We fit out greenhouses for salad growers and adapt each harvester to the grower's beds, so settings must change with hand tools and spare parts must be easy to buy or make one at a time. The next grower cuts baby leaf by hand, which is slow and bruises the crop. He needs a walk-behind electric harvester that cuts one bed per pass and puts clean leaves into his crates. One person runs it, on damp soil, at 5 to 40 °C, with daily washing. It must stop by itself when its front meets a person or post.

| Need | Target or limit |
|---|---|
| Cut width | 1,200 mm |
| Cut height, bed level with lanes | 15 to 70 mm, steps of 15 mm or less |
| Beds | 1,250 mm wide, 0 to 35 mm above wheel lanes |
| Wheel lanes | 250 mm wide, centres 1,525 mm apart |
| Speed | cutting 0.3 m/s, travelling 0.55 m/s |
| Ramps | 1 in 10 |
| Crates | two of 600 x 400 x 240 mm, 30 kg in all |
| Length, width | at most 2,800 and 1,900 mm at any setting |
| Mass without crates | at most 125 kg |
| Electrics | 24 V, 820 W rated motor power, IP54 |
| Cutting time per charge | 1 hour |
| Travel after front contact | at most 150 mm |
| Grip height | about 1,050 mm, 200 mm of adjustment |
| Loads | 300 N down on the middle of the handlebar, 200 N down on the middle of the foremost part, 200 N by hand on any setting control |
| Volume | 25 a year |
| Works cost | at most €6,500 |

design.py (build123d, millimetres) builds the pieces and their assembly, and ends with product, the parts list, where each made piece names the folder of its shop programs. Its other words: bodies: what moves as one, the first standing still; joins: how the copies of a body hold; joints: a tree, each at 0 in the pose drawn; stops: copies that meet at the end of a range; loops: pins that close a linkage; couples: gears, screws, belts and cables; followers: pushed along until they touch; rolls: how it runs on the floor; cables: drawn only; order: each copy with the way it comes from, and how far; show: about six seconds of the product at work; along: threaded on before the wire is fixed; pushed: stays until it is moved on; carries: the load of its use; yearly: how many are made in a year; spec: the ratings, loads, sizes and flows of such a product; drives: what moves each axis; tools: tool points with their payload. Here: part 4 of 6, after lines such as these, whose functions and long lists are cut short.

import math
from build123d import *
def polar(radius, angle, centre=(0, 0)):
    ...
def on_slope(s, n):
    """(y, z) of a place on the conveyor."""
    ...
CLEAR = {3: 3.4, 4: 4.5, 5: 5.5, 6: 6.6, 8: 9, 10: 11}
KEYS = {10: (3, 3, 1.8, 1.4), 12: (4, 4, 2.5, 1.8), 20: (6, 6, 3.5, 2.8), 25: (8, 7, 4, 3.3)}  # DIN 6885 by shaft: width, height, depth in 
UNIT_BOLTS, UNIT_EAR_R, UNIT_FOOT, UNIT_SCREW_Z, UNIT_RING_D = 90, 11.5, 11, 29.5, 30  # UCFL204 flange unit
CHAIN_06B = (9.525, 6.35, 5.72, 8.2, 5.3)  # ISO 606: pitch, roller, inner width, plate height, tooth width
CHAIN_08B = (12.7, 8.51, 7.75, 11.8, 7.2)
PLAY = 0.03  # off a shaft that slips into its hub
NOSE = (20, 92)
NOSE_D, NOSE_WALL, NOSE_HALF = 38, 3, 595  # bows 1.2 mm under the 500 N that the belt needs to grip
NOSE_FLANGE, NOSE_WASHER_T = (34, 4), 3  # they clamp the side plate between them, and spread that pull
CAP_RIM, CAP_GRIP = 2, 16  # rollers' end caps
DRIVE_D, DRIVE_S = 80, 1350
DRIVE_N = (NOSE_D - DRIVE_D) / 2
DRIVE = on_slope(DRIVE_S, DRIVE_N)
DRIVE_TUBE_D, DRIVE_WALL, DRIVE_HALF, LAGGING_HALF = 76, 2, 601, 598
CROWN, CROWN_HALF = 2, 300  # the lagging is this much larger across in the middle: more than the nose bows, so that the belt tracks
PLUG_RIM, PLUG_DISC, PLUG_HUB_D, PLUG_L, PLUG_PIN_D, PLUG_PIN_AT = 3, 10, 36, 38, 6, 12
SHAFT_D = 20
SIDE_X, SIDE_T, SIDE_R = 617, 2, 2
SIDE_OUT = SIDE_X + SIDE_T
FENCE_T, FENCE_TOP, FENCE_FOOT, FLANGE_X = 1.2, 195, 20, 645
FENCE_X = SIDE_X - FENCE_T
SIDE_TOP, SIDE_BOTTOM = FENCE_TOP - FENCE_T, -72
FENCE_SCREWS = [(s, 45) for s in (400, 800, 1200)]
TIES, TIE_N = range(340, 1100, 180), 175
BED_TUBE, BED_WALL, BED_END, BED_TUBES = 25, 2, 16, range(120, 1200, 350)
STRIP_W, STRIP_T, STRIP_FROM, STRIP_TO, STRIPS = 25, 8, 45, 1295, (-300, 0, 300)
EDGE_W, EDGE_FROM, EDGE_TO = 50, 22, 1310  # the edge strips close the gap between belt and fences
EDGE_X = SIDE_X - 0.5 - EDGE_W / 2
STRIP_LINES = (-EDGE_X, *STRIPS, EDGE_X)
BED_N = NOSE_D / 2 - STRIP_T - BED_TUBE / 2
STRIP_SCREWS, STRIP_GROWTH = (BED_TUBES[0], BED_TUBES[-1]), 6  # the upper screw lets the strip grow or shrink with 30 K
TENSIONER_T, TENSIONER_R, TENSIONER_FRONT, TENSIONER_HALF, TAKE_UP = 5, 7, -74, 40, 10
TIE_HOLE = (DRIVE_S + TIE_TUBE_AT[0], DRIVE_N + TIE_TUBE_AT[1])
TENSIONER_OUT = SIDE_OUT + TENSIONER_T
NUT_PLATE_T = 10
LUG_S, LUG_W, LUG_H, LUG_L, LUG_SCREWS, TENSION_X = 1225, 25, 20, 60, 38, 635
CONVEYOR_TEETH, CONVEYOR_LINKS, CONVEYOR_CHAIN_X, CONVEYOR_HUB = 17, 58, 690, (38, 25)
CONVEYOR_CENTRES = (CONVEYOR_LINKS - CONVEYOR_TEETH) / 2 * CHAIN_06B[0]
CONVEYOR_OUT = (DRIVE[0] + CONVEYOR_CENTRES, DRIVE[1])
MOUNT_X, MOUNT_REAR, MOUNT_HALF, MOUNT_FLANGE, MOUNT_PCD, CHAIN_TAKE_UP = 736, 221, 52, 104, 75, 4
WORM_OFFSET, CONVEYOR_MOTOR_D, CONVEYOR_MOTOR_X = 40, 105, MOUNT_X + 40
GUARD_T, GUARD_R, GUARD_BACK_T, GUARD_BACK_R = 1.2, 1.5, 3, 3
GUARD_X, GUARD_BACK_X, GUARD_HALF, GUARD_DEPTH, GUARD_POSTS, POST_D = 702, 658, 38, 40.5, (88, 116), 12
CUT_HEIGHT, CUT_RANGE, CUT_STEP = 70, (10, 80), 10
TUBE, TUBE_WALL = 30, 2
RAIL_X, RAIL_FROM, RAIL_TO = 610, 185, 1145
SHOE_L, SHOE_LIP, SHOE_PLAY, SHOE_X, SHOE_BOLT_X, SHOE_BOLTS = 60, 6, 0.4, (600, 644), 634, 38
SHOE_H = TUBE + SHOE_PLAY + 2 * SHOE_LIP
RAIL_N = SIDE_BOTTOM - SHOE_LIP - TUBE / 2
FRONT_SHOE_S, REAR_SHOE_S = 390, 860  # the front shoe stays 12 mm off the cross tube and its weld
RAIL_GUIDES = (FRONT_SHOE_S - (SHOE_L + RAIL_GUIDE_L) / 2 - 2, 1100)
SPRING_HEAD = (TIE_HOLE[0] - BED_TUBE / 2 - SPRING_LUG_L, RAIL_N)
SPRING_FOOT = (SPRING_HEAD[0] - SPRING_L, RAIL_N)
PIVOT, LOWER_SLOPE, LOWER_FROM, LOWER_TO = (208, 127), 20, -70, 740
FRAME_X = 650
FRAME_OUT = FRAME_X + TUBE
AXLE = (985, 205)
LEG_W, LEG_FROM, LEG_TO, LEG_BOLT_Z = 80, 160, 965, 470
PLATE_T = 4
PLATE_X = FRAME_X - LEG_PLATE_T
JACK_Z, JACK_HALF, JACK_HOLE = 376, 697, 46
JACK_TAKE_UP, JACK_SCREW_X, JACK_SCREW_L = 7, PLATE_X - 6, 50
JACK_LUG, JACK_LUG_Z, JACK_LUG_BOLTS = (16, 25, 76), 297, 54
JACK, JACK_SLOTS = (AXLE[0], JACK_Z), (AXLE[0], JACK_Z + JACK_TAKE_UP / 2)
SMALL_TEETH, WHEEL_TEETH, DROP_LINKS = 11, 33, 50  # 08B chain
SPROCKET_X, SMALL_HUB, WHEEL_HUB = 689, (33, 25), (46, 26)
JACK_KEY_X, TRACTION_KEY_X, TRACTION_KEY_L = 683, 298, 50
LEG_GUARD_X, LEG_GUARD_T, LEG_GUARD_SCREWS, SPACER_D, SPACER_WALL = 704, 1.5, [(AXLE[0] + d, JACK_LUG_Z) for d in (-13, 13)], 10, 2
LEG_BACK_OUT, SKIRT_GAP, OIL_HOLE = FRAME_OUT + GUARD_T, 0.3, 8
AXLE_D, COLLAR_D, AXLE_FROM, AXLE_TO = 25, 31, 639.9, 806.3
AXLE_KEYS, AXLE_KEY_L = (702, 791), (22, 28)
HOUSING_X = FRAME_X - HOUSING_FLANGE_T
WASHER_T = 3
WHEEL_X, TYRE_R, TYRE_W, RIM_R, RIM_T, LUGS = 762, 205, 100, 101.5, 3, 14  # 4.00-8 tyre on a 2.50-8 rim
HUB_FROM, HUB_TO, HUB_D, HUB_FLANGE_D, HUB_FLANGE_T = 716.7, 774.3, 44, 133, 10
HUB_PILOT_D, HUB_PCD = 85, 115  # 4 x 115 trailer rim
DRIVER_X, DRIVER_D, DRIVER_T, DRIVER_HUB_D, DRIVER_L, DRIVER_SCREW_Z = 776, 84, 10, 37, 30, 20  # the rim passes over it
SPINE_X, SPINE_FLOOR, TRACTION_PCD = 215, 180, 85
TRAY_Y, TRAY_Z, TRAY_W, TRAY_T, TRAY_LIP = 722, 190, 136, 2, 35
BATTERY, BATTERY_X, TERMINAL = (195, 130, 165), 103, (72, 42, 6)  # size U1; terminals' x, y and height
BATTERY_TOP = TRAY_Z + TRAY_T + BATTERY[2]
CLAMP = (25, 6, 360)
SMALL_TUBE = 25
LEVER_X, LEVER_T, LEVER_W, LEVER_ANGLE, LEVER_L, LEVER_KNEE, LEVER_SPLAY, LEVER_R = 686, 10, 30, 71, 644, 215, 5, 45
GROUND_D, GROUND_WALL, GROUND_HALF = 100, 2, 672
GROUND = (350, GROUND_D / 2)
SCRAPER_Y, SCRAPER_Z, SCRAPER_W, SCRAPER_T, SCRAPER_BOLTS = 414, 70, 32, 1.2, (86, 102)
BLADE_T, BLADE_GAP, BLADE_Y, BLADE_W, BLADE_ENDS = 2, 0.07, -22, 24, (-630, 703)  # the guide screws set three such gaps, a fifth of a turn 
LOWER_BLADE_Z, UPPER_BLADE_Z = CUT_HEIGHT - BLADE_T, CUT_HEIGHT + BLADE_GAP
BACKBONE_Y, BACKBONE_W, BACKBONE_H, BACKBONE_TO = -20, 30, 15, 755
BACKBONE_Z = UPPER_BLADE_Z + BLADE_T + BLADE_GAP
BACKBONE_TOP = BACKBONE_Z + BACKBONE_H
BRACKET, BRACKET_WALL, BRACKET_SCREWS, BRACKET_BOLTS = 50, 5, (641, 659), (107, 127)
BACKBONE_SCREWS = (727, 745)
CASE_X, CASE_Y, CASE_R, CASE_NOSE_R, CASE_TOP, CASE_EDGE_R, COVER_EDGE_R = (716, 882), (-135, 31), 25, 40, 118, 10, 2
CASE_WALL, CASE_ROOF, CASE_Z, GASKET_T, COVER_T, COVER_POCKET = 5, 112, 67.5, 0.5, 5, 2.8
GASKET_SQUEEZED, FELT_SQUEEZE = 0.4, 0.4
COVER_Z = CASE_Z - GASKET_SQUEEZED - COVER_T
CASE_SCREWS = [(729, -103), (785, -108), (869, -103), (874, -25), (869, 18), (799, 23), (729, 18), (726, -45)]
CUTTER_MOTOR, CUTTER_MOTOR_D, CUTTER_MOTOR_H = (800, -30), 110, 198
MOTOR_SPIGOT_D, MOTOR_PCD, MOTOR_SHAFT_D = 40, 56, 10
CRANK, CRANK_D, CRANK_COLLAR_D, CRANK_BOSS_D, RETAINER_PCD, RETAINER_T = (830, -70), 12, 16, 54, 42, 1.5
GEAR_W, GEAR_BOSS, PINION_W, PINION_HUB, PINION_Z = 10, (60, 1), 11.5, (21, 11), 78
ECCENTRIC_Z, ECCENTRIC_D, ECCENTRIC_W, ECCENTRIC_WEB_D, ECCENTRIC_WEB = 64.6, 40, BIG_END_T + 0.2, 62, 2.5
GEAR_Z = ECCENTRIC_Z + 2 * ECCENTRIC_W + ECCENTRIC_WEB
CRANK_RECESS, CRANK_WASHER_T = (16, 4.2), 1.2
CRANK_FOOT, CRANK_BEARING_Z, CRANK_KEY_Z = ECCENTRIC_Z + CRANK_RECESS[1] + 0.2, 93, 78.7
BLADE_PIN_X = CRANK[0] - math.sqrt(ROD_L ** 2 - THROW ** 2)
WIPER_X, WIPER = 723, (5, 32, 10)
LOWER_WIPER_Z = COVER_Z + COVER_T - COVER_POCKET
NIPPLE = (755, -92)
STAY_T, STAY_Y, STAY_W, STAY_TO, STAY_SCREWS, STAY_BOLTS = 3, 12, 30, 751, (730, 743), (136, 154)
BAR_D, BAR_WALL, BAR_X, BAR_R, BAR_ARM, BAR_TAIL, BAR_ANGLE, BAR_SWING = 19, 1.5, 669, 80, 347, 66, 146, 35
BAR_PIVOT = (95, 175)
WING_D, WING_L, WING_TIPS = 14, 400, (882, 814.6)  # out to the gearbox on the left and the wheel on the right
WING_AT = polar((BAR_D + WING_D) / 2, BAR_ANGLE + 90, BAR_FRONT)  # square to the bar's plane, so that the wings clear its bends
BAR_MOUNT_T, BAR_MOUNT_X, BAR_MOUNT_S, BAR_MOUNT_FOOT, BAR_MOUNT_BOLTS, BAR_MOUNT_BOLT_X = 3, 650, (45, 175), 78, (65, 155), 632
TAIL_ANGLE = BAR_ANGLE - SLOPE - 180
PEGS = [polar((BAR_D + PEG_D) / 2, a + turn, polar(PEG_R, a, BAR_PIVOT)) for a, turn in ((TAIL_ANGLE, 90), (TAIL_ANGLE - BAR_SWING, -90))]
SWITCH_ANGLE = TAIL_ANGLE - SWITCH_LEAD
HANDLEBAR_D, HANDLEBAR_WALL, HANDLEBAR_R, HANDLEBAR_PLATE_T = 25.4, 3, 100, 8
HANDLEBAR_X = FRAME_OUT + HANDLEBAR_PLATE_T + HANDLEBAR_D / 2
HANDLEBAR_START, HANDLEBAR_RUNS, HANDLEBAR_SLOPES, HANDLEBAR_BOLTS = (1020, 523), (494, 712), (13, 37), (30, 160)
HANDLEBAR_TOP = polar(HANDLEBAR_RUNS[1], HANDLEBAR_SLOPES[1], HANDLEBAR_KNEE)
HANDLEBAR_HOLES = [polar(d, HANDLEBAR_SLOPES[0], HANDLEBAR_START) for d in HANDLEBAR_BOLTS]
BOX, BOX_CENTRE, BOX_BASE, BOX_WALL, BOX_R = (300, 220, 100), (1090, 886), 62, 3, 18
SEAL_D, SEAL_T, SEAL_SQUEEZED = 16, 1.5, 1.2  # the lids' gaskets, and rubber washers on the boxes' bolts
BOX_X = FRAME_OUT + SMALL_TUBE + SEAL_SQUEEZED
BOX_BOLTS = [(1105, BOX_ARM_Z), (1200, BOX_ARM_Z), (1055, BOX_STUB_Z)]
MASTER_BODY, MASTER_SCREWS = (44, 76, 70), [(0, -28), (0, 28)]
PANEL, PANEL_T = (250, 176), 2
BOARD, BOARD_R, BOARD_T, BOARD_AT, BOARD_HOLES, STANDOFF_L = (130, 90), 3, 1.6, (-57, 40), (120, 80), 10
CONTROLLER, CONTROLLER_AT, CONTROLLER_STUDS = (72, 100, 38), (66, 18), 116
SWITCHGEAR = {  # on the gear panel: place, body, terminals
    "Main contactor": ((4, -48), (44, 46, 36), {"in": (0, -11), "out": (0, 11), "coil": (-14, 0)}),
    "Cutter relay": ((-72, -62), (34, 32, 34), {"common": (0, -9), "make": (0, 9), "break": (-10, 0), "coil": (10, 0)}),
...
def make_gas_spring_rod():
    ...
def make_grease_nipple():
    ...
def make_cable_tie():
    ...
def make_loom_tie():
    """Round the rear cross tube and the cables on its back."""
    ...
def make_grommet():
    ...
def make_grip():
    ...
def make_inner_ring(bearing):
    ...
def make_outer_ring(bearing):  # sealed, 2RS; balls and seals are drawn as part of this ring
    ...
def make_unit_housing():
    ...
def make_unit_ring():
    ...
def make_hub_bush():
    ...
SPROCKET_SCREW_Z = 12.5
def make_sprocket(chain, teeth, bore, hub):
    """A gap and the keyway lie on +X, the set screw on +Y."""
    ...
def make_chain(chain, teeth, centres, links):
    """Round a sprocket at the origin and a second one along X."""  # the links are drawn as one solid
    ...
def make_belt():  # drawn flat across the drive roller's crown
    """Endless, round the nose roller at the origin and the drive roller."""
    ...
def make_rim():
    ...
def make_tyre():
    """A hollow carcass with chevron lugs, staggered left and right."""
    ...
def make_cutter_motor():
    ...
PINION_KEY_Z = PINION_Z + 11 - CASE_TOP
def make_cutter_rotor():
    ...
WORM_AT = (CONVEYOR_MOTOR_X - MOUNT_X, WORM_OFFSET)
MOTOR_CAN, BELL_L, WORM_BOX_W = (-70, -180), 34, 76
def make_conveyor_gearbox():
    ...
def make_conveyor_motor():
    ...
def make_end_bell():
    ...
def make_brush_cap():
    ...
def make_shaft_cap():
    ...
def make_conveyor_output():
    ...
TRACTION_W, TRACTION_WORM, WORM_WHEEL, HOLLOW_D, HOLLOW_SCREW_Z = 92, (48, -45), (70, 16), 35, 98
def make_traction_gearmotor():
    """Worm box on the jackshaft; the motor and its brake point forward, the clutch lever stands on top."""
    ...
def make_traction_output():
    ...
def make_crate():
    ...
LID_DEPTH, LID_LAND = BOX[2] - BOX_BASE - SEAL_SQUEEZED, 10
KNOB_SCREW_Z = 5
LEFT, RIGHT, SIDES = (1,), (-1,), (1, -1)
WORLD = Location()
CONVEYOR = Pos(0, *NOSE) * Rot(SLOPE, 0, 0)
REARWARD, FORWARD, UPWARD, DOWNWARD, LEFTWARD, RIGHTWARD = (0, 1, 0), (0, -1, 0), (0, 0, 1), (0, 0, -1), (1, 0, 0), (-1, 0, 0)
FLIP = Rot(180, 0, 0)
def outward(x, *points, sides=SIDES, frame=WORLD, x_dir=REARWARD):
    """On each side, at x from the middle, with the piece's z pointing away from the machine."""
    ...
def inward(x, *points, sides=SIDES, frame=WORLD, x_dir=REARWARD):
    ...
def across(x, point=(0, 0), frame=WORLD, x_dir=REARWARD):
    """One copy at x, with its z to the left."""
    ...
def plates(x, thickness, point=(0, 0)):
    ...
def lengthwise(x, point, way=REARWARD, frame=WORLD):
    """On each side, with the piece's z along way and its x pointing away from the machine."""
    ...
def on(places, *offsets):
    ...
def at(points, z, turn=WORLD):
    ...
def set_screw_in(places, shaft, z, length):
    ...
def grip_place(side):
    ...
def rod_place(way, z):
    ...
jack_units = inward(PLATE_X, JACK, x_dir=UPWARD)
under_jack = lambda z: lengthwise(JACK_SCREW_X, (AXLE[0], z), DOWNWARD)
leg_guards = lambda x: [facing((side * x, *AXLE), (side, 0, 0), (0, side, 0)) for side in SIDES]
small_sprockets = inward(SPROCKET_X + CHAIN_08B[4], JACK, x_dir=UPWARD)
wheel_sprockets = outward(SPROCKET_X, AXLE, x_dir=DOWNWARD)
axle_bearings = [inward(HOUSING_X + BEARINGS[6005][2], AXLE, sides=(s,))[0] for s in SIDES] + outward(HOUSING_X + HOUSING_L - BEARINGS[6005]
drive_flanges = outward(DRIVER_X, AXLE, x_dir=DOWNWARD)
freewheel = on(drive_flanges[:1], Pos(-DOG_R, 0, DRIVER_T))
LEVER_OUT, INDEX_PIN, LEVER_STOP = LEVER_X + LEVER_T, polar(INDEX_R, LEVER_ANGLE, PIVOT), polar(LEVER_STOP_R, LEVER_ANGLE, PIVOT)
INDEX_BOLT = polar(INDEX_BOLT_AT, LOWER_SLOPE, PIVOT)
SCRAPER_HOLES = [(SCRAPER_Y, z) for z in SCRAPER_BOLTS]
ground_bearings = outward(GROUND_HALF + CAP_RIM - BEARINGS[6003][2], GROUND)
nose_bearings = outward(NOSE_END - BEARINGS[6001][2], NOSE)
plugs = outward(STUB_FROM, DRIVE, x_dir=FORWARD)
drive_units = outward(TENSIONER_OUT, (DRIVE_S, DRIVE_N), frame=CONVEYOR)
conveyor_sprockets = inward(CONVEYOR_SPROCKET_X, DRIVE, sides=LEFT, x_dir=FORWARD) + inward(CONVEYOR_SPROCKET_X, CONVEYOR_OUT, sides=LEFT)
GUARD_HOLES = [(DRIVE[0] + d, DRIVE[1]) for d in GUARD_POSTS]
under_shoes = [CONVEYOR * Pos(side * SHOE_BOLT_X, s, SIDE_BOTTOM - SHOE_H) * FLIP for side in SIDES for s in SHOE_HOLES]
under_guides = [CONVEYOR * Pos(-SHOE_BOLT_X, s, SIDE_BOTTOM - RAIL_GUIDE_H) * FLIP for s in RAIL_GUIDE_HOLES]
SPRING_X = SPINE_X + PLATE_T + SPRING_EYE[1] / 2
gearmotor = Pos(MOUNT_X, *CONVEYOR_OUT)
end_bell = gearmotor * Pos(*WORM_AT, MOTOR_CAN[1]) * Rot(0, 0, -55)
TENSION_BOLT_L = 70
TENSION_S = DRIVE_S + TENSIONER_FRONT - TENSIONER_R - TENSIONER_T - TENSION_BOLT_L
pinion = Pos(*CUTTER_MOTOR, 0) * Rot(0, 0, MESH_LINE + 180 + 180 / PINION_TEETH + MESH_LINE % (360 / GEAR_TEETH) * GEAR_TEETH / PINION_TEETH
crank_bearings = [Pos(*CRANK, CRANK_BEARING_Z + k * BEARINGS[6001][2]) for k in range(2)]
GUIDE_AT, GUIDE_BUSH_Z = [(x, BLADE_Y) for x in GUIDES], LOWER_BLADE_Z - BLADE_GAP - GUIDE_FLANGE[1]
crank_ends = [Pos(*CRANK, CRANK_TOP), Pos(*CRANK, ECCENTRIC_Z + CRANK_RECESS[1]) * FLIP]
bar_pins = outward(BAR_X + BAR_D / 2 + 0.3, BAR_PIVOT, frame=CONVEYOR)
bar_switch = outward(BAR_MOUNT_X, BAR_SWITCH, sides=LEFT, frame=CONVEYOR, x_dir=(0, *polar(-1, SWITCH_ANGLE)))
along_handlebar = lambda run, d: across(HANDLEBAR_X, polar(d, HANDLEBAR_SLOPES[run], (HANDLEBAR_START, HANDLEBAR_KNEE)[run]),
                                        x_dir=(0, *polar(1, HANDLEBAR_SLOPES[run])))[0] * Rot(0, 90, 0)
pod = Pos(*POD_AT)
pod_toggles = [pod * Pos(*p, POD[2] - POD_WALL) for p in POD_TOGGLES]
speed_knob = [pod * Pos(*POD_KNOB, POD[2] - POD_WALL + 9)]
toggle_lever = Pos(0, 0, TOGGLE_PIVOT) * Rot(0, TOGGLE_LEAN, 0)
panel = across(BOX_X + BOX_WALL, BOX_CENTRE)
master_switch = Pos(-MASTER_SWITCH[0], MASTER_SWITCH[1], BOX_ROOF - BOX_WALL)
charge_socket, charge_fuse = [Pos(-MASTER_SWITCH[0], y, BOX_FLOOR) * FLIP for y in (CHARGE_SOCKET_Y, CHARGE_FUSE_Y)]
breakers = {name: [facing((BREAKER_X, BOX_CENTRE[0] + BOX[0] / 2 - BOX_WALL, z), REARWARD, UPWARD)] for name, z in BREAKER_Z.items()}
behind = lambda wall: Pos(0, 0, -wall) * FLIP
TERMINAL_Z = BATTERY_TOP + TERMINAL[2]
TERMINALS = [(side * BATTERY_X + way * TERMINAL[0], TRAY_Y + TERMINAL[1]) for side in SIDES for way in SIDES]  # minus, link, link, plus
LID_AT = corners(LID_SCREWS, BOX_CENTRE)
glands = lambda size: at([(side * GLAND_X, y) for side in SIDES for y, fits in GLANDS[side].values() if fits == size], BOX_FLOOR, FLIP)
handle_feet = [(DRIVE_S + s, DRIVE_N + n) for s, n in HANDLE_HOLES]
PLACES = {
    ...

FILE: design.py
    "Spring nut": inward(SPINE_X, SPRING_FOOT, SPRING_HEAD, sides=LEFT, frame=CONVEYOR),
    # traction
    "Traction gearmotor": [Pos(SPINE_X + PLATE_T, *JACK)],
    "Traction output": across(SPINE_X + PLATE_T, JACK, x_dir=UPWARD),
    "Traction washer": inward(SPINE_X, *ring(TRACTION_PCD, 4, 45, JACK), sides=LEFT),
    "Traction screw": inward(SPINE_X - 1.6, *ring(TRACTION_PCD, 4, 45, JACK), sides=LEFT),
    "Traction key": across(TRACTION_KEY_X, JACK, x_dir=UPWARD),
    "Traction key screw": [Pos(SPINE_X + PLATE_T + HOLLOW_SCREW_Z, JACK[0], JACK_Z + SHAFT_D / 2 + KEYS[SHAFT_D][1] - KEYS[SHAFT_D][2] + 5)],
    "Jackshaft": across(0, JACK, x_dir=UPWARD),
    "Jack bearing housing": jack_units,
    "Jack bearing ring": jack_units,
    "Jack bearing screw": set_screw_in(jack_units, SHAFT_D, UNIT_SCREW_Z, 5),
    "Jack nut plate": outward(FRAME_X + TUBE_WALL, JACK, x_dir=UPWARD),
    "Jack washer": inward(PLATE_X - UNIT_FOOT, *JACK_BOLTS),
    "Jack bolt": inward(PLATE_X - UNIT_FOOT - 2, *JACK_BOLTS),
    "Jack lug": lengthwise(JACK_LUG_X, (AXLE[0], JACK_LUG_Z)),
    "Jack screw": under_jack(JACK_BOLTS[0][1] - UNIT_EAR_R - JACK_SCREW_L),
    "Jack screw nut": under_jack(JACK_LUG_Z - JACK_LUG[1] / 2),
    "Jack key": outward(JACK_KEY_X, JACK, x_dir=UPWARD),
    "Small sprocket": small_sprockets,
    "Small sprocket screw": set_screw_in(small_sprockets, SHAFT_D, SPROCKET_SCREW_Z, 6),
    "Drop chain": outward(SPROCKET_X + CHAIN_08B[4] / 2, AXLE, x_dir=UPWARD),
    "Axle housing": outward(HOUSING_X, AXLE),
    "Housing screw": outward(FRAME_OUT, *LEG_BOLTS[6]),
    "Axle bearing outer": axle_bearings,
    "Axle bearing inner": axle_bearings,
    "Stub axle": outward(AXLE_FROM, AXLE, x_dir=DOWNWARD),
    "Inner axle key": outward(AXLE_KEYS[0], AXLE, x_dir=DOWNWARD),
    "Outer axle key": outward(AXLE_KEYS[1], AXLE, x_dir=DOWNWARD),
    "Wheel sprocket": wheel_sprockets,
    "Wheel sprocket screw": set_screw_in(wheel_sprockets, AXLE_D - PLAY, SPROCKET_SCREW_Z, 10),
    "Axle washer": inward(AXLE_FROM, AXLE) + outward(AXLE_TO, AXLE),
    "Axle screw": inward(AXLE_FROM - WASHER_T, AXLE) + outward(AXLE_TO + WASHER_T, AXLE),
    "Leg guard": leg_guards(LEG_GUARD_X),
    "Leg guard back": leg_guards(FRAME_OUT),
    "Leg guard spacer": outward(LEG_BACK_OUT, *LEG_GUARD_SCREWS),
    "Leg guard screw": outward(LEG_GUARD_X + LEG_GUARD_T, *LEG_GUARD_SCREWS),
    "Wheel hub": outward(HUB_FROM, AXLE, x_dir=DOWNWARD),
    "Hub bush": inward(HUB_FROM, AXLE) + outward(HUB_TO, AXLE),

    "Rim": outward(WHEEL_X, AXLE),
    "Tyre": [across(side * WHEEL_X, AXLE, x_dir=DOWNWARD)[0] for side in SIDES],
    "Wheel bolt": outward(WHEEL_X + RIM_T / 2, *ring(HUB_PCD, 4, 45, AXLE)),
    "Drive flange": drive_flanges,
    "Flange screw": set_screw_in(drive_flanges, AXLE_D - PLAY, DRIVER_SCREW_Z, 6),
    "Freewheel body": freewheel,
    "Freewheel pin": freewheel,
    "Dog screw": on(drive_flanges[1:], *at(DOGS, DRIVER_T)),
    # height levers and ground roller
    "Index plate": plates(FRAME_OUT, PLATE_T, PIVOT),
    "Index bolt": outward(FRAME_OUT + PLATE_T, INDEX_BOLT),
    "Index nut": inward(FRAME_X, INDEX_BOLT),
    "Left lever": across(LEVER_X, PIVOT),
    "Right lever": across(-LEVER_X, PIVOT),
    "Grip": [grip_place(side) for side in SIDES],
    "Pivot bush": outward(FRAME_OUT + PLATE_T, PIVOT),
    "Pivot washer": outward(FRAME_OUT + PLATE_T + PIVOT_L, PIVOT),
    "Pivot bolt": outward(FRAME_OUT + PLATE_T + PIVOT_L + 2, PIVOT),
    "Pivot nut": inward(FRAME_X, PIVOT),
    "Index plunger body": outward(LEVER_OUT, INDEX_PIN),
    "Index plunger pin": outward(LEVER_OUT, INDEX_PIN),
    "Lever stop screw": outward(LEVER_OUT, LEVER_STOP),
    "Ground roller tube": across(-GROUND_HALF, GROUND),
    "Ground roller cap": outward(GROUND_HALF - CAP_GRIP, GROUND),
    "Ground bearing outer": ground_bearings,
    "Ground bearing inner": ground_bearings,
    "Ground roller stub": on(ground_bearings, Pos(0, 0, -1)),
    "Ground roller bolt": outward(LEVER_OUT, GROUND),
    "Scraper": [Pos(0, SCRAPER_Y, SCRAPER_Z)],
    "Scraper bolt": outward(LEVER_OUT, *SCRAPER_HOLES),
    "Scraper nut": inward(LEVER_X - SCRAPER_T, *SCRAPER_HOLES),
    # conveyor
    "Left side plate": across(SIDE_X, frame=CONVEYOR),
    "Right side plate": across(-SIDE_X, frame=CONVEYOR),
    "Left fence": across(FENCE_X, frame=CONVEYOR),
    "Right fence": across(-FENCE_X, frame=CONVEYOR),
    "Fence screw": inward(FENCE_X, *FENCE_SCREWS, frame=CONVEYOR),
    "Fence nut": outward(SIDE_OUT, *FENCE_SCREWS, frame=CONVEYOR),
    "Cable tie": [CONVEYOR * facing((FENCE_X, s, TIE_N + 0.6), FORWARD, LEFTWARD) for s in TIES],
    "Bed tube": [across(-BED_HALF, (s, BED_N), CONVEYOR)[0] for s in BED_TUBES],
    "Tie tube": across(-TIE_HALF, TIE_HOLE, CONVEYOR),
    "Tube end": outward(BED_HALF, *[(s, BED_N) for s in BED_TUBES], frame=CONVEYOR) + outward(TIE_HALF, TIE_HOLE, frame=CONVEYOR),
    "Tie bolt": outward(TENSIONER_OUT, TIE_HOLE, frame=CONVEYOR),
    "Bed bolt": outward(SIDE_OUT, *[(s, BED_N) for s in BED_TUBES], frame=CONVEYOR),
    "Bed strip": [CONVEYOR * facing((x, STRIP_FROM, (NOSE_D - STRIP_T) / 2), REARWARD, LEFTWARD) for x in STRIPS],
    "Edge strip": [CONVEYOR * facing((side * EDGE_X, EDGE_FROM, (NOSE_D - STRIP_T) / 2), REARWARD, LEFTWARD) for side in SIDES],
    "Strip screw": [CONVEYOR * Pos(x, s, NOSE_D / 2 - 0.2) for x in STRIP_LINES for s in STRIP_SCREWS],
    "Belt": across(0, frame=CONVEYOR),
    "Nose tube": across(-NOSE_HALF, NOSE),
    "Nose cap": outward(NOSE_HALF - CAP_GRIP, NOSE),
    "Nose bearing outer": nose_bearings,
    "Nose bearing inner": nose_bearings,
    "Nose stub": on(nose_bearings, Pos(0, 0, -1)),
    "Nose washer": outward(SIDE_OUT, NOSE),
    "Nose screw": outward(SIDE_OUT + NOSE_WASHER_T, NOSE),
    "Drive roller tube": across(-DRIVE_HALF, DRIVE),
    "Lagging": across(-CROWN_HALF, DRIVE),
    "End lagging": outward(CROWN_HALF, DRIVE),
    "Drive roller plug": plugs,
    "Long stub": plugs[:1],
    "Short stub": plugs[1:],
    "Stub pin": on(plugs, facing((-PLUG_HUB_D / 2, 0, PLUG_PIN_AT), LEFTWARD, REARWARD)),
    "Motor mount": across(SIDE_OUT, (DRIVE_S, DRIVE_N), CONVEYOR),
    "Tensioner": across(-SIDE_OUT, (DRIVE_S, DRIVE_N), CONVEYOR),
    "Nut plate": outward(SIDE_X - NUT_PLATE_T, (DRIVE_S, DRIVE_N), frame=CONVEYOR),
    "Roller bearing housing": drive_units,
    "Roller bearing ring": drive_units,
    "Roller bearing screw": set_screw_in(drive_units, SHAFT_D - PLAY, UNIT_SCREW_Z, 5),
    "Lock washer": outward(TENSIONER_OUT + UNIT_FOOT, *LOCK_HOLES, frame=CONVEYOR),
    "Lock bolt": outward(TENSIONER_OUT + UNIT_FOOT + 2, *LOCK_HOLES, frame=CONVEYOR),
    "Tension lug": [CONVEYOR * facing((side * (SIDE_OUT + LUG_W / 2), LUG_S, DRIVE_N), UPWARD, (side, 0, 0)) for side in SIDES],
    "Lug screw": inward(SIDE_X, *LUG_HOLES, frame=CONVEYOR),
    "Tension bolt": lengthwise(TENSION_X, (TENSION_S, DRIVE_N), FORWARD, CONVEYOR),
    "Tension nut": lengthwise(TENSION_X, (LUG_S - LUG_H / 2, DRIVE_N), FORWARD, CONVEYOR),
    "Conveyor gearbox": [gearmotor],
    "Conveyor motor": [gearmotor * Pos(*WORM_AT, MOTOR_CAN[1])],
    "End bell": [end_bell],
    "Brush cap": [end_bell * facing((way * (CONVEYOR_MOTOR_D / 2 - 8), 0, -14), (way, 0, 0), UPWARD) for way in SIDES],
    "Shaft cap": across(MOUNT_X + WORM_BOX_W, CONVEYOR_OUT),
    "Conveyor output": across(MOUNT_X, CONVEYOR_OUT),
    "Gearmotor bolt": inward(MOUNT_X - TENSIONER_T, *ring(MOUNT_PCD, 4, 45, CONVEYOR_OUT), sides=LEFT),
    "Conveyor key": across(CONVEYOR_KEY_X, DRIVE, x_dir=FORWARD) + across(CONVEYOR_KEY_X, CONVEYOR_OUT),
    "Conveyor sprocket": conveyor_sprockets,
    "Conveyor sprocket screw": set_screw_in(conveyor_sprockets, SHAFT_D - PLAY, SPROCKET_SCREW_Z, 8),
    "Conveyor chain": across(CONVEYOR_CHAIN_X, DRIVE),
    "Chain guard": across(GUARD_X, DRIVE),
    "Guard back": across(GUARD_BACK_X, DRIVE),
    "Guard spacer": outward(TENSIONER_OUT, *GUARD_HOLES, sides=LEFT),
    "Guard post": outward(GUARD_BACK_X + GUARD_BACK_T, *GUARD_HOLES, sides=LEFT),
    "Post screw": inward(SIDE_OUT, *GUARD_HOLES, sides=LEFT),
    "Guard screw": outward(GUARD_X + GUARD_T, *GUARD_HOLES, sides=LEFT),
    "Slide shoe": outward(RAIL_X, *[(s, SIDE_BOTTOM - SHOE_H / 2) for s in (FRONT_SHOE_S, REAR_SHOE_S)], frame=CONVEYOR),
    "Shoe bolt": [CONVEYOR * Pos(side * SHOE_BOLT_X, s, SIDE_BOTTOM + SIDE_T) for side in SIDES for s in SHOE_HOLES],
    "Shoe washer": under_shoes,
    "Shoe nut": on(under_shoes, Pos(0, 0, 1.6)),
    "Rail guide": [CONVEYOR * facing((-RAIL_X, s, SIDE_BOTTOM), DOWNWARD, FORWARD) for s in RAIL_GUIDES],
    "Rail guide bolt": [CONVEYOR * Pos(-SHOE_BOLT_X, s, SIDE_BOTTOM + SIDE_T) for s in RAIL_GUIDE_HOLES],
    "Rail guide washer": under_guides,
    "Rail guide nut": on(under_guides, Pos(0, 0, 1.6)),
    "Spring lug": across(SPINE_X, SPRING_HEAD, CONVEYOR),
    "Gas spring tube": [CONVEYOR * facing((SPRING_X, *SPRING_HEAD), FORWARD, LEFTWARD)],
    "Height pin": outward(SHOE_X[1], (REAR_SHOE_S, RAIL_N - SHOE_PLAY / 4), frame=CONVEYOR),
    "Slide handle": outward(TENSIONER_OUT, handle_feet[0], sides=RIGHT, frame=CONVEYOR, x_dir=UPWARD),
    "Handle screw": inward(SIDE_OUT, *handle_feet, sides=RIGHT, frame=CONVEYOR),
    # cutter
    "Backbone": across(BACKBONE_FROM, (BACKBONE_Y, BACKBONE_Z)),
    "Cutter bracket": [facing((side * SIDE_OUT, BACKBONE_Y + side * BACKBONE_W / 2, BACKBONE_TOP), (0, -side, 0), (side, 0, 0)) for side in SIDES],
    "Bracket screw": at([(side * x, BACKBONE_Y) for side in SIDES for x in BRACKET_SCREWS], BACKBONE_TOP + BRACKET_WALL),
    "Bracket bolt": inward(FENCE_X, *BRACKET_HOLES, frame=CONVEYOR),
    "Bracket nut": outward(SIDE_OUT + BRACKET_WALL, *BRACKET_HOLES, frame=CONVEYOR),
    "Upper blade": [Pos(0, 0, UPPER_BLADE_Z)],
    "Lower blade": [Pos(0, 0, CUT_HEIGHT)],
    "Blade pin": [Pos(BLADE_PIN_X, CRANK[1], UPPER_BLADE_Z + BLADE_T), Pos(BLADE_PIN_X, CRANK[1], LOWER_BLADE_Z) * FLIP],
    "Guide bush": at(GUIDE_AT, GUIDE_BUSH_Z),
    "Guide screw": at(GUIDE_AT, GUIDE_BUSH_Z, FLIP),
    "Guide nut": at(GUIDE_AT, BACKBONE_TOP),
    "Connecting rod": rod_place(1, GEAR_Z - ECCENTRIC_W + 0.1) + rod_place(-1, ECCENTRIC_Z + 0.1),
    "Eccentric": [Pos(*CRANK, ECCENTRIC_Z)],
    "Crankshaft": [Pos(*CRANK, CRANK_FOOT)],
    "Crank key": [Pos(*CRANK, CRANK_KEY_Z)],
    "Crank gear": [Pos(*CRANK, GEAR_Z)],
    "Crank bearing outer": crank_bearings,
    "Crank bearing inner": crank_bearings,
    "Crank washer": crank_ends,
    "Crank screw": on(crank_ends, Pos(0, 0, CRANK_WASHER_T)),
    "Bearing retainer": [Pos(*CRANK, CRANK_BEARING_Z - RETAINER_T)],
    "Retainer screw": on([Pos(*CRANK, 0)], *at(RETAINER_SCREWS, CRANK_BEARING_Z - RETAINER_T, FLIP)),
    "Cutter motor": [Pos(*CUTTER_MOTOR, CASE_TOP)],
    "Cutter rotor": [pinion * Pos(0, 0, CASE_TOP)],
    "Pinion key": [pinion * Pos(0, 0, CASE_TOP + PINION_KEY_Z)],
    "Pinion": [pinion * Pos(0, 0, PINION_Z)],
    "Pinion screw": set_screw_in([pinion], MOTOR_SHAFT_D - 0.02, PINION_Z + PINION_SCREW_Z, 5),
    "Motor screw": at(MOTOR_SCREWS, CASE_ROOF, FLIP),
    "Gearbox housing": [WORLD],
    "Gasket": [Pos(0, 0, CASE_Z - (GASKET_T + GASKET_SQUEEZED) / 2)],
    "Gearbox cover": [Pos(0, 0, COVER_Z)],
    "Cover screw": at(CASE_SCREWS, COVER_Z + 0.12, FLIP),
    "Wiper": across(WIPER_X - WIPER[0] / 2, (CRANK[1], LOWER_BLADE_Z)),
    "Lower wiper": across(WIPER_X - WIPER[0] / 2, (CRANK[1], LOWER_WIPER_Z)),
    "Grease nipple": [Pos(*NIPPLE, CASE_TOP)],
    "Backbone screw": at([(x, BACKBONE_Y) for x in BACKBONE_SCREWS], BACKBONE_Z, FLIP),
    "Gearbox stay": [Pos(SIDE_OUT, STAY_Y, CASE_TOP)],
    "Stay screw": at([(x, STAY_Y) for x in STAY_SCREWS], CASE_TOP + STAY_T),
    "Stay bolt": inward(FENCE_X, *STAY_HOLES, sides=LEFT, frame=CONVEYOR),
    "Stay nut": outward(SIDE_OUT + STAY_T, *STAY_HOLES, sides=LEFT, frame=CONVEYOR),
    # safety bar and handlebar
    "Safety bar": [Pos(0, *on_slope(*BAR_PIVOT))],
    "Bar wing": across(WING_TIPS[0] - WING_L, WING_AT) + across(-WING_TIPS[1], WING_AT),
    "Bar cap": lengthwise(BAR_X, polar(BAR_TAIL, TAIL_ANGLE, BAR_PIVOT), (0, *polar(1, TAIL_ANGLE)), CONVEYOR),
    "Bar cam": across(BAR_X + BAR_D / 2, BAR_PIVOT, CONVEYOR, (0, *polar(1, SWITCH_ANGLE))),
    "Left bar mount": across(BAR_MOUNT_X, frame=CONVEYOR),
    "Right bar mount": across(-BAR_MOUNT_X, frame=CONVEYOR),
    "Bar boss": outward(BAR_MOUNT_X + BAR_MOUNT_T, BAR_PIVOT, frame=CONVEYOR),
    "Bar peg": outward(BAR_MOUNT_X + BAR_MOUNT_T, *PEGS, frame=CONVEYOR),
    "Mount screw": [CONVEYOR * Pos(side * BAR_MOUNT_BOLT_X, s, FENCE_TOP + BAR_MOUNT_T) for side in SIDES for s in BAR_MOUNT_BOLTS],
    "Mount nut": [CONVEYOR * Pos(side * BAR_MOUNT_BOLT_X, s, SIDE_TOP - SIDE_T) * FLIP for side in SIDES for s in BAR_MOUNT_BOLTS],
    "Bar pin": bar_pins,
    "R-clip": [bar_pins[0] * Pos(0, 0, -CLEVIS_HOLE) * FLIP, bar_pins[1] * Pos(0, 0, -CLEVIS_HOLE)],
    "Bar switch body": bar_switch,
    "Bar switch lever": on(bar_switch, toggle_lever),
    "Bar switch nut": on(bar_switch, Pos(0, 0, BAR_MOUNT_T)),
    "Handlebar": [WORLD],
    "Run grip": [Pos(RUN_X, *HANDLEBAR_TOP)],
    "Run grip screw": [Pos(RUN_X + x, HANDLEBAR_TOP[0], HANDLEBAR_TOP[1] + HANDLEBAR_D / 2) for x in RUN_SCREWS],
    "Handlebar tie": [along_handlebar(0, 280), along_handlebar(1, 50)],
    "Cable wrap": [along_handlebar(1, (WRAP_FROM + WRAP_TO) / 2) * Rot(0, 0, 90)],
    "Handlebar core": lengthwise(HANDLEBAR_X, HANDLEBAR_START, (0, *polar(-1, HANDLEBAR_SLOPES[0]))),
    "Handlebar bolt": outward(HANDLEBAR_X + HANDLEBAR_D / 2, *HANDLEBAR_HOLES),
    "Handlebar nut": inward(FRAME_OUT, *HANDLEBAR_HOLES),
    # electrics
    "Battery": [Pos(side * BATTERY_X, TRAY_Y, TRAY_Z + TRAY_T) for side in SIDES],
    "Battery clamp": [facing((-CLAMP[2] / 2, TRAY_Y, BATTERY_TOP + CLAMP[1] / 2), LEFTWARD, REARWARD)],
    "Clamp rod": [Pos(0, TRAY_Y, TRAY_Z - 8.5) * FLIP],
    "Clamp nut": [Pos(0, TRAY_Y, TRAY_Z) * FLIP, Pos(0, TRAY_Y, BATTERY_TOP + CLAMP[1])],
    "Breaker": at(TERMINALS[3:], TERMINAL_Z),
    "Terminal screw": at(TERMINALS[:3], TERMINAL_Z) + at(TERMINALS[3:], TERMINAL_Z + 1.5),
    "Control box": across(BOX_X, BOX_CENTRE),
    "Switch box": across(-BOX_X, BOX_CENTRE),
    "Box lid": inward(BOX_X + BOX[2], BOX_CENTRE),
    "Lid gasket": outward(BOX_X + BOX_BASE - (SEAL_T - SEAL_SQUEEZED) / 2, BOX_CENTRE),
    "Lid screw": outward(BOX_X + BOX[2] - LID_DEPTH + LID_LAND, *LID_AT),
    "Box seal": outward(BOX_X - (SEAL_T + SEAL_SQUEEZED) / 2, *BOX_BOLTS),
    "Box washer": outward(BOX_X + BOX_WALL, *BOX_BOLTS, sides=RIGHT),
    "Box bolt": outward(BOX_X + BOX_WALL + PANEL_T, *BOX_BOLTS, sides=LEFT) + outward(BOX_X + BOX_WALL + 1, *BOX_BOLTS, sides=RIGHT),
    "Box nut": inward(FRAME_OUT, *BOX_BOLTS),
    "Gland": glands(16),
    "Large gland": glands(20),
    "Gear panel": panel,
    "Board standoff": on(panel, *at(BOARD_POSTS, 0)),
    "Relay board": on(panel, Pos(*BOARD_AT, STANDOFF_L)),
    "Board screw": on(panel, *at(BOARD_POSTS, STANDOFF_L + BOARD_T)),
    "Controller stud": on(panel, *at(CONTROLLER_POSTS, 0)),
    "Controller": on(panel, Pos(*CONTROLLER_AT, PANEL_T)),
    "Controller nut": on(panel, *at(CONTROLLER_POSTS, PANEL_T + FOOT_T)),
    "Switchgear stud": on(panel, *at(GEAR_POSTS, 0)),
    **{name: on(panel, Pos(*place, PANEL_T)) for name, (place, _, _) in SWITCHGEAR.items()},
    "Switchgear nut": on(panel, *at(GEAR_POSTS, PANEL_T + FOOT_T)),
    **breakers,
    "Breaker nut": on([place for places in breakers.values() for place in places], Pos(0, 0, BOX_WALL)),
    "Master switch": [master_switch],
    "Master screw": on([master_switch], *at(MASTER_SCREWS, BOX_WALL)),
    "Master knob": [master_switch * Pos(0, 0, 10)],
    "Charge socket": [charge_socket],
    "Charge fuse": [charge_fuse],
    "Ring nut": [charge_socket * behind(BOX_WALL)],
    "Fuse nut": [charge_fuse * behind(BOX_WALL)],
    "Pod bracket": across(POD_BRACKET_X),
    "Pod bolt": outward(POD_BRACKET_X + POD_BRACKET_T, *POD_HOLES, sides=LEFT),
    "Pod nut": inward(HANDLEBAR_X - HANDLEBAR_D / 2, *POD_HOLES, sides=LEFT),
    "Pod base": [pod],
    "Pod screw": on([pod], *at(POD_SCREWS, POD_WALL)),
    "Pod screw nut": on([pod], *at(POD_SCREWS, -POD_BRACKET_T, FLIP)),
    "Pod gland": [pod * Pos(*POD_GLAND, 0) * FLIP, pod * facing(RUN_GLAND, REARWARD, LEFTWARD)],
    "Pod lid": [pod * Pos(0, 0, POD[2]) * FLIP],
    "Pod lid screw": on([pod], *at(corners(POD_LID_SCREWS), POD[2] - POD_LID + 14)),
    "Stop button": [pod * Pos(*POD_STOP, POD[2])],
    "Stop button nut": [pod * Pos(*POD_STOP, POD[2]) * behind(POD_WALL)],
    "Start button": [pod * Pos(*POD_START, POD[2])],
    "Start button nut": [pod * Pos(*POD_START, POD[2]) * behind(POD_WALL)],
    "Reverse button": [pod * Pos(*POD_REVERSE, POD[2])],
    "Reverse button nut": [pod * Pos(*POD_REVERSE, POD[2]) * behind(POD_WALL)],
    "Toggle body": pod_toggles,
    "Toggle lever": on(pod_toggles, toggle_lever),
    "Toggle nut": on(pod_toggles, Pos(0, 0, POD_WALL)),
    "Potentiometer": [pod * Pos(*POD_KNOB, POD[2] - POD_WALL)],
    "Potentiometer nut": [pod * Pos(*POD_KNOB, POD[2])],
    "Speed knob": speed_knob,
    "Knob screw": set_screw_in(speed_knob, 6, KNOB_SCREW_Z, 6),
    "Lamp": [pod * Pos(*POD_LAMP, POD[2])],
}

# Stainless A2-70. Set screws, and screws without a lock nut, go in with medium threadlocker.
FASTENERS = {
    "Leg bolt": "ISO4017 M8x50", "Leg nut": "ISO10511 M8", "Lower leg bolt": "ISO7380 M8x50", "Bin bolt": "ISO4017 M8x45", "Bin nut": "ISO10511 M8",
    "Traction screw": "ISO4017 M8x20", "Traction key screw": "ISO4026 M5x5", "Jack bearing screw": "ISO4026 M6x5", "Jack bolt": "ISO4017 M10x30",
    "Small sprocket screw": "ISO4026 M5x6", "Housing screw": "ISO7380 M6x40", "Wheel sprocket screw": "ISO4026 M5x10", "Axle screw": "ISO4017 M8x16",
    "Leg guard screw": "ISO4762 M5x70", "Jack screw": f"ISO4017 M6x{JACK_SCREW_L}", "Jack screw nut": "ISO4032 M6", "Wheel bolt": "ISO4017 M8x16",
    "Index bolt": "ISO7380 M8x45", "Index nut": "ISO10511 M8", "Pivot washer": "ISO7089 M10", "Pivot bolt": "ISO4017 M10x65", "Pivot nut": "ISO10511 M10",
    "Dog screw": "ISO4762 M8x25", "Lever stop screw": "ISO4762 M8x16", "Ground roller bolt": "ISO4017 M10x30", "Scraper bolt": "ISO7380 M6x20", "Scraper nut": "ISO10511 M6",
    "Fence screw": "ISO7380 M5x12", "Fence nut": "ISO10511 M5", "Bed bolt": "ISO7380 M8x20", "Nose screw": "ISO7380 M8x20", "Stub pin": "ISO2338 6x36",
    "Roller bearing screw": "ISO4026 M6x5", "Lock bolt": "ISO4017 M10x30", "Lug screw": "ISO7380 M6x16", "Tension bolt": f"ISO4017 M8x{TENSION_BOLT_L}",
    "Tension nut": "ISO4032 M8", "Gearmotor bolt": "ISO4017 M6x16", "Conveyor sprocket screw": "ISO4026 M5x8", "Post screw": "ISO7380 M5x50",
    "Guard screw": "ISO7380 M5x12", "Shoe bolt": "ISO4017 M6x55", "Shoe nut": "ISO10511 M6", "Slide stop bolt": "ISO4762 M6x40", "Slide stop nut": "ISO10511 M6",
    "Handle screw": "ISO7380 M6x16", "Bracket screw": "ISO7380 M6x16", "Bracket bolt": "ISO7380 M6x16", "Bracket nut": "ISO10511 M6",
    "Guide screw": "ISO7380 M6x25", "Guide nut": "ISO4035 M6", "Crank screw": "ISO7380 M5x10", "Retainer screw": "ISO7380 M4x10",
    "Pinion screw": "ISO4026 M4x5", "Motor screw": "ISO4762 M5x16", "Cover screw": "ISO10642 M4x16", "Backbone screw": "ISO7380 M6x30",
    "Stay screw": "ISO4762 M5x16", "Stay bolt": "ISO7380 M6x16", "Stay nut": "ISO10511 M6", "Mount screw": "ISO7380 M6x16", "Mount nut": "ISO10511 M6",
    "Handlebar bolt": "ISO4017 M8x45", "Handlebar nut": "ISO10511 M8", "Clamp rod": "ROD M6x190", "Clamp nut": "ISO10511 M6",
    "Terminal screw": "ISO4017 M5x10", "Lid screw": "ISO7380 M4x20", "Box bolt": "ISO7380 M5x40", "Box nut": "ISO10511 M5",
    "Board standoff": f"STANDOFF M3x{STANDOFF_L}", "Board screw": "ISO7380 M3x8", "Controller stud": "STUD M4x12", "Controller nut": "ISO10511 M4",
    "Pod bolt": "ISO7380 M5x35", "Pod nut": "ISO10511 M5", "Pod screw": "ISO7380 M4x12", "Pod screw nut": "ISO10511 M4", "Pod lid screw": "ISO7380 M3x20",
    "Knob screw": "ISO4026 M3x6", "Tie bolt": "ISO7380 M8x20", "Lock washer": "ISO7089 M10", "Shoe washer": "ISO7089 M6", "Box washer": "ISO7089 M5",
    "Master screw": "ISO7380 M5x12", "Traction washer": "ISO7089 M8", "Jack washer": "ISO7089 M10", "Flange screw": "ISO4026 M5x6",
    "Rail guide bolt": "ISO4017 M6x35", "Rail guide washer": "ISO7089 M6", "Rail guide nut": "ISO10511 M6", "Spring bolt": "ISO4017 M8x25", "Spring nut": "ISO10511 M8",
    "Switchgear stud": "STUD M4x12", "Switchgear nut": "ISO10511 M4", "Run grip screw": "ISO7380 M5x35",
}


def copies(name, piece=None):
    piece = standard(FASTENERS[name]) if piece is None else piece
    return [place * piece for place in PLACES[name]]


if __name__ == "__main__":
    unit_housing, unit_ring, nut_plate = make_unit_housing(), make_unit_ring(), make_nut_plate()
    assembly = Compound(children=[
        *copies("Lower tube", make_lower_tube()),  # Lower tube
        *copies("Slide rail", make_slide_rail()),  # Slide rail
        *copies("Front cross tube", make_front_cross_tube()),  # Front cross tube
        *copies("Rear cross tube", make_rear_cross_tube()),  # Rear cross tube
        *copies("Leg plate", make_leg_plate()),  # Leg plate
        *copies("Spine plate", make_spine_plate()),  # Spine plate
        *copies("Grommet", make_grommet()),  # Grommet
        *copies("Loom tie", make_loom_tie()),  # Loom tie
        *copies("Battery tray", make_battery_tray()),  # Battery tray
        *copies("Frame plug", make_tube_plug(TUBE, TUBE)),  # Frame plug
        *copies("Leg", make_leg()),  # Leg
        *copies("Leg plug", make_tube_plug(TUBE, LEG_W)),  # Leg plug
        *copies("Handlebar plate", make_handlebar_plate()),  # Handlebar plate
        *copies("Box arm", make_box_arm()),  # Box arm
        *copies("Box stub", make_box_stub()),  # Box stub
        *copies("Arm plug", make_tube_plug(SMALL_TUBE, SMALL_TUBE)),  # Arm plug
        *copies("M6 sleeve", make_m6_sleeve()),  # M6 sleeve

        *copies("M8 sleeve", make_m8_sleeve()),  # M8 sleeve
        *copies("M10 sleeve", make_m10_sleeve()),  # M10 sleeve
        *copies("Leg bolt"),  # Leg bolt
        *copies("Leg nut"),  # Leg nut
        *copies("Lower leg bolt"),  # Lower leg bolt
        *copies("Bin arm", make_bin_arm()),  # Bin arm
        *copies("Bin rail", make_bin_rail()),  # Bin rail
        *copies("Bin slat", make_bin_slat()),  # Bin slat
        *copies("Bin sleeve", make_bin_sleeve()),  # Bin sleeve
        *copies("Bin bolt"),  # Bin bolt
        *copies("Bin nut"),  # Bin nut
        *copies("Crate", make_crate()),  # Crate
        *copies("Traction gearmotor", make_traction_gearmotor()),  # Traction gearmotor
        *copies("Traction output", make_traction_output()),  # Traction output
        *copies("Traction washer"),  # Traction washer
        *copies("Traction screw"),  # Traction screw
        *copies("Traction key", make_key(SHAFT_D, TRACTION_KEY_L)),  # Traction key
        *copies("Traction key screw"),  # Traction key screw
        *copies("Jackshaft", make_jackshaft()),  # Jackshaft
        *copies("Jack bearing housing", unit_housing),  # Jack bearing housing
        *copies("Jack bearing ring", unit_ring),  # Jack bearing ring
        *copies("Jack bearing screw"),  # Jack bearing screw
        *copies("Jack nut plate", nut_plate),  # Jack nut plate
        *copies("Jack washer"),  # Jack washer
        *copies("Jack bolt"),  # Jack bolt
        *copies("Jack lug", make_jack_lug()),  # Jack lug
        *copies("Jack screw"),  # Jack screw
        *copies("Jack screw nut"),  # Jack screw nut
        *copies("Jack key", make_key(SHAFT_D)),  # Jack key
        *copies("Small sprocket", make_sprocket(CHAIN_08B, SMALL_TEETH, SHAFT_D, SMALL_HUB)),  # Small sprocket
        *copies("Small sprocket screw"),  # Small sprocket screw
        *copies("Drop chain", make_chain(CHAIN_08B, (WHEEL_TEETH, SMALL_TEETH), JACK_Z - AXLE[1], DROP_LINKS)),  # Drop chain
        *copies("Axle housing", make_axle_housing()),  # Axle housing
        *copies("Housing screw"),  # Housing screw
        *copies("Axle bearing outer", make_outer_ring(6005)),  # Axle bearing outer
        *copies("Axle bearing inner", make_inner_ring(6005)),  # Axle bearing inner
        *copies("Stub axle", make_stub_axle()),  # Stub axle
        *copies("Inner axle key", make_key(AXLE_D, AXLE_KEY_L[0])),  # Inner axle key
        *copies("Outer axle key", make_key(AXLE_D, AXLE_KEY_L[1])),  # Outer axle key
        *copies("Wheel sprocket", make_sprocket(CHAIN_08B, WHEEL_TEETH, AXLE_D, WHEEL_HUB)),  # Wheel sprocket
        *copies("Wheel sprocket screw"),  # Wheel sprocket screw
        *copies("Axle washer", make_axle_washer()),  # Axle washer
        *copies("Axle screw"),  # Axle screw
        *copies("Leg guard", make_leg_guard()),  # Leg guard
        *copies("Leg guard back", make_leg_guard_back()),  # Leg guard back
        *copies("Leg guard spacer", make_leg_guard_spacer()),  # Leg guard spacer
        *copies("Leg guard screw"),  # Leg guard screw
        *copies("Wheel hub", make_wheel_hub()),  # Wheel hub
        *copies("Hub bush", make_hub_bush()),  # Hub bush
        *copies("Rim", make_rim()),  # Rim
        *copies("Tyre", make_tyre()),  # Tyre
        *copies("Wheel bolt"),  # Wheel bolt
        *copies("Drive flange", make_drive_flange()),  # Drive flange
        *copies("Flange screw"),  # Flange screw
        *copies("Freewheel body", make_plunger_body()),  # Freewheel body
        *copies("Freewheel pin", make_plunger_pin()),  # Freewheel pin
        *copies("Dog screw"),  # Dog screw
        *copies("Index plate", make_index_plate()),  # Index plate
        *copies("Index bolt"),  # Index bolt
        *copies("Index nut"),  # Index nut
        *copies("Left lever", make_left_lever()),  # Left lever
        *copies("Right lever", make_right_lever()),  # Right lever
        *copies("Grip", make_grip()),  # Grip
        *copies("Pivot bush", make_pivot_bush()),  # Pivot bush
        *copies("Pivot washer"),  # Pivot washer
        *copies("Pivot bolt"),  # Pivot bolt
        *copies("Pivot nut"),  # Pivot nut
        *copies("Index plunger body", make_plunger_body()),  # Index plunger body
        *copies("Index plunger pin", make_plunger_pin()),  # Index plunger pin
        *copies("Lever stop screw"),  # Lever stop screw
        *copies("Ground roller tube", make_ground_roller_tube()),  # Ground roller tube
        *copies("Ground roller cap", make_ground_roller_cap()),  # Ground roller cap
        *copies("Ground bearing outer", make_outer_ring(6003)),  # Ground bearing outer
        *copies("Ground bearing inner", make_inner_ring(6003)),  # Ground bearing inner
        *copies("Ground roller stub", make_ground_roller_stub()),  # Ground roller stub
        *copies("Ground roller bolt"),  # Ground roller bolt
        *copies("Scraper", make_scraper()),  # Scraper
        *copies("Scraper bolt"),  # Scraper bolt
        *copies("Scraper nut"),  # Scraper nut
        *copies("Left side plate", make_left_side_plate()),  # Left side plate
        *copies("Right side plate", make_right_side_plate()),  # Right side plate
        *copies("Left fence", make_left_fence()),  # Left fence
        *copies("Right fence", make_right_fence()),  # Right fence
        *copies("Fence screw"),  # Fence screw
        *copies("Fence nut"),  # Fence nut
        *copies("Cable tie", make_cable_tie()),  # Cable tie
        *copies("Bed tube", make_bed_tube()),  # Bed tube
        *copies("Tie tube", make_tie_tube()),  # Tie tube
        *copies("Tube end", make_tube_end()),  # Tube end
        *copies("Tie bolt"),  # Tie bolt
        *copies("Bed bolt"),  # Bed bolt
        *copies("Bed strip", make_bed_strip()),  # Bed strip
        *copies("Edge strip", make_edge_strip()),  # Edge strip
        *copies("Strip screw", make_countersunk_screw(4.2, 16, STRIP_SINK - 0.4)),  # Strip screw
        *copies("Belt", make_belt()),  # Belt
        *copies("Nose tube", make_nose_tube()),  # Nose tube
        *copies("Nose cap", make_nose_cap()),  # Nose cap
        *copies("Nose bearing outer", make_outer_ring(6001)),  # Nose bearing outer
        *copies("Nose bearing inner", make_inner_ring(6001)),  # Nose bearing inner
        *copies("Nose stub", make_nose_stub()),  # Nose stub
        *copies("Nose washer", make_washer(CLEAR[8], 28, NOSE_WASHER_T)),  # Nose washer
        *copies("Nose screw"),  # Nose screw
        *copies("Drive roller tube", make_drive_roller_tube()),  # Drive roller tube
        *copies("Lagging", make_lagging()),  # Lagging
        *copies("End lagging", make_end_lagging()),  # End lagging
        *copies("Drive roller plug", make_drive_roller_plug()),  # Drive roller plug
        *copies("Long stub", make_long_stub()),  # Long stub
        *copies("Short stub", make_short_stub()),  # Short stub
        *copies("Stub pin"),  # Stub pin
        *copies("Motor mount", make_motor_mount()),  # Motor mount
        *copies("Tensioner", make_tensioner()),  # Tensioner
        *copies("Nut plate", nut_plate),  # Nut plate
        *copies("Roller bearing housing", unit_housing),  # Roller bearing housing
        *copies("Roller bearing ring", unit_ring),  # Roller bearing ring
        *copies("Roller bearing screw"),  # Roller bearing screw
        *copies("Lock washer"),  # Lock washer
        *copies("Lock bolt"),  # Lock bolt
        *copies("Tension lug", make_tension_lug()),  # Tension lug
        *copies("Lug screw"),  # Lug screw
        *copies("Tension bolt"),  # Tension bolt
        *copies("Tension nut"),  # Tension nut
        *copies("Conveyor gearbox", make_conveyor_gearbox()),  # Conveyor gearbox
        *copies("Conveyor motor", make_conveyor_motor()),  # Conveyor motor
        *copies("End bell", make_end_bell()),  # End bell
        *copies("Brush cap", make_brush_cap()),  # Brush cap
        *copies("Shaft cap", make_shaft_cap()),  # Shaft cap
        *copies("Conveyor output", make_conveyor_output()),  # Conveyor output
        *copies("Gearmotor bolt"),  # Gearmotor bolt
        *copies("Conveyor key", make_key(SHAFT_D)),  # Conveyor key
        *copies("Conveyor sprocket", make_sprocket(CHAIN_06B, CONVEYOR_TEETH, SHAFT_D, CONVEYOR_HUB)),  # Conveyor sprocket
        *copies("Conveyor sprocket screw"),  # Conveyor sprocket screw
        *copies("Conveyor chain", make_chain(CHAIN_06B, (CONVEYOR_TEETH, CONVEYOR_TEETH), CONVEYOR_CENTRES, CONVEYOR_LINKS)),  # Conveyor chain
        *copies("Chain guard", make_chain_guard()),  # Chain guard
        *copies("Guard back", make_guard_back()),  # Guard back
        *copies("Guard spacer", make_guard_spacer()),  # Guard spacer
        *copies("Guard post", make_guard_post()),  # Guard post
        *copies("Post screw"),  # Post screw
        *copies("Guard screw"),  # Guard screw
        *copies("Slide shoe", make_slide_shoe()),  # Slide shoe
        *copies("Shoe bolt"),  # Shoe bolt
        *copies("Shoe washer"),  # Shoe washer
        *copies("Shoe nut"),  # Shoe nut
        *copies("Rail guide", make_rail_guide()),  # Rail guide
        *copies("Rail guide bolt"),  # Rail guide bolt
        *copies("Rail guide washer"),  # Rail guide washer
        *copies("Rail guide nut"),  # Rail guide nut
        *copies("Spring lug", make_spring_lug()),  # Spring lug
        *copies("Gas spring tube", make_gas_spring_tube()),  # Gas spring tube
        *copies("Gas spring rod", make_gas_spring_rod()),  # Gas spring rod
        *copies("Spring bolt"),  # Spring bolt
        *copies("Spring nut"),  # Spring nut
        *copies("Slide stop bolt"),  # Slide stop bolt
        *copies("Slide stop nut"),  # Slide stop nut
        *copies("Height pin", make_height_pin()),  # Height pin
        *copies("Slide handle", make_slide_handle()),  # Slide handle
        *copies("Handle screw"),  # Handle screw
        *copies("Backbone", make_backbone()),  # Backbone
        *copies("Cutter bracket", make_cutter_bracket()),  # Cutter bracket
        *copies("Bracket screw"),  # Bracket screw
        *copies("Bracket bolt"),  # Bracket bolt
        *copies("Bracket nut"),  # Bracket nut
        *copies("Upper blade", make_upper_blade()),  # Upper blade
        *copies("Lower blade", make_lower_blade()),  # Lower blade
        *copies("Blade pin", make_blade_pin()),  # Blade pin
        *copies("Guide bush", make_guide_bush()),  # Guide bush
        *copies("Guide screw"),  # Guide screw
        *copies("Guide nut"),  # Guide nut
        *copies("Connecting rod", make_connecting_rod()),  # Connecting rod
        *copies("Eccentric", make_eccentric()),  # Eccentric
        *copies("Crankshaft", make_crankshaft()),  # Crankshaft
        *copies("Crank key", make_key(CRANK_D)),  # Crank key
        *copies("Crank gear", make_crank_gear()),  # Crank gear
        *copies("Crank bearing outer", make_outer_ring(6001)),  # Crank bearing outer
        *copies("Crank bearing inner", make_inner_ring(6001)),  # Crank bearing inner
        *copies("Crank washer", make_washer(5.3, 15, CRANK_WASHER_T)),  # Crank washer
        *copies("Crank screw"),  # Crank screw
        *copies("Bearing retainer", make_bearing_retainer()),  # Bearing retainer
        *copies("Retainer screw"),  # Retainer screw
        *copies("Cutter motor", make_cutter_motor()),  # Cutter motor
        *copies("Cutter rotor", make_cutter_rotor()),  # Cutter rotor
        *copies("Pinion key", make_key(MOTOR_SHAFT_D)),  # Pinion key
        *copies("Pinion", make_pinion()),  # Pinion
        *copies("Pinion screw"),  # Pinion screw
        *copies("Motor screw"),  # Motor screw
        *copies("Gearbox housing", make_gearbox_housing()),  # Gearbox housing
        *copies("Gasket", make_gasket()),  # Gasket
        *copies("Gearbox cover", make_gearbox_cover()),  # Gearbox cover
        *copies("Cover screw"),  # Cover screw
        *copies("Wiper", make_wiper()),  # Wiper
        *copies("Lower wiper", make_lower_wiper()),  # Lower wiper
        *copies("Grease nipple", make_grease_nipple()),  # Grease nipple
        *copies("Backbone screw"),  # Backbone screw
        *copies("Gearbox stay", make_gearbox_stay()),  # Gearbox stay
        *copies("Stay screw"),  # Stay screw
        *copies("Stay bolt"),  # Stay bolt
        *copies("Stay nut"),  # Stay nut
        *copies("Safety bar", make_safety_bar()),  # Safety bar
        *copies("Bar wing", make_bar_wing()),  # Bar wing
        *copies("Bar cap", make_bar_cap()),  # Bar cap
        *copies("Bar cam", make_bar_cam()),  # Bar cam
        *copies("Left bar mount", make_left_bar_mount()),  # Left bar mount
        *copies("Right bar mount", make_right_bar_mount()),  # Right bar mount
        *copies("Bar boss", make_bar_boss()),  # Bar boss
        *copies("Bar peg", make_bar_peg()),  # Bar peg
        *copies("Mount screw"),  # Mount screw
        *copies("Mount nut"),  # Mount nut
        *copies("Bar pin", make_clevis_pin()),  # Bar pin
        *copies("R-clip", make_r_clip()),  # R-clip
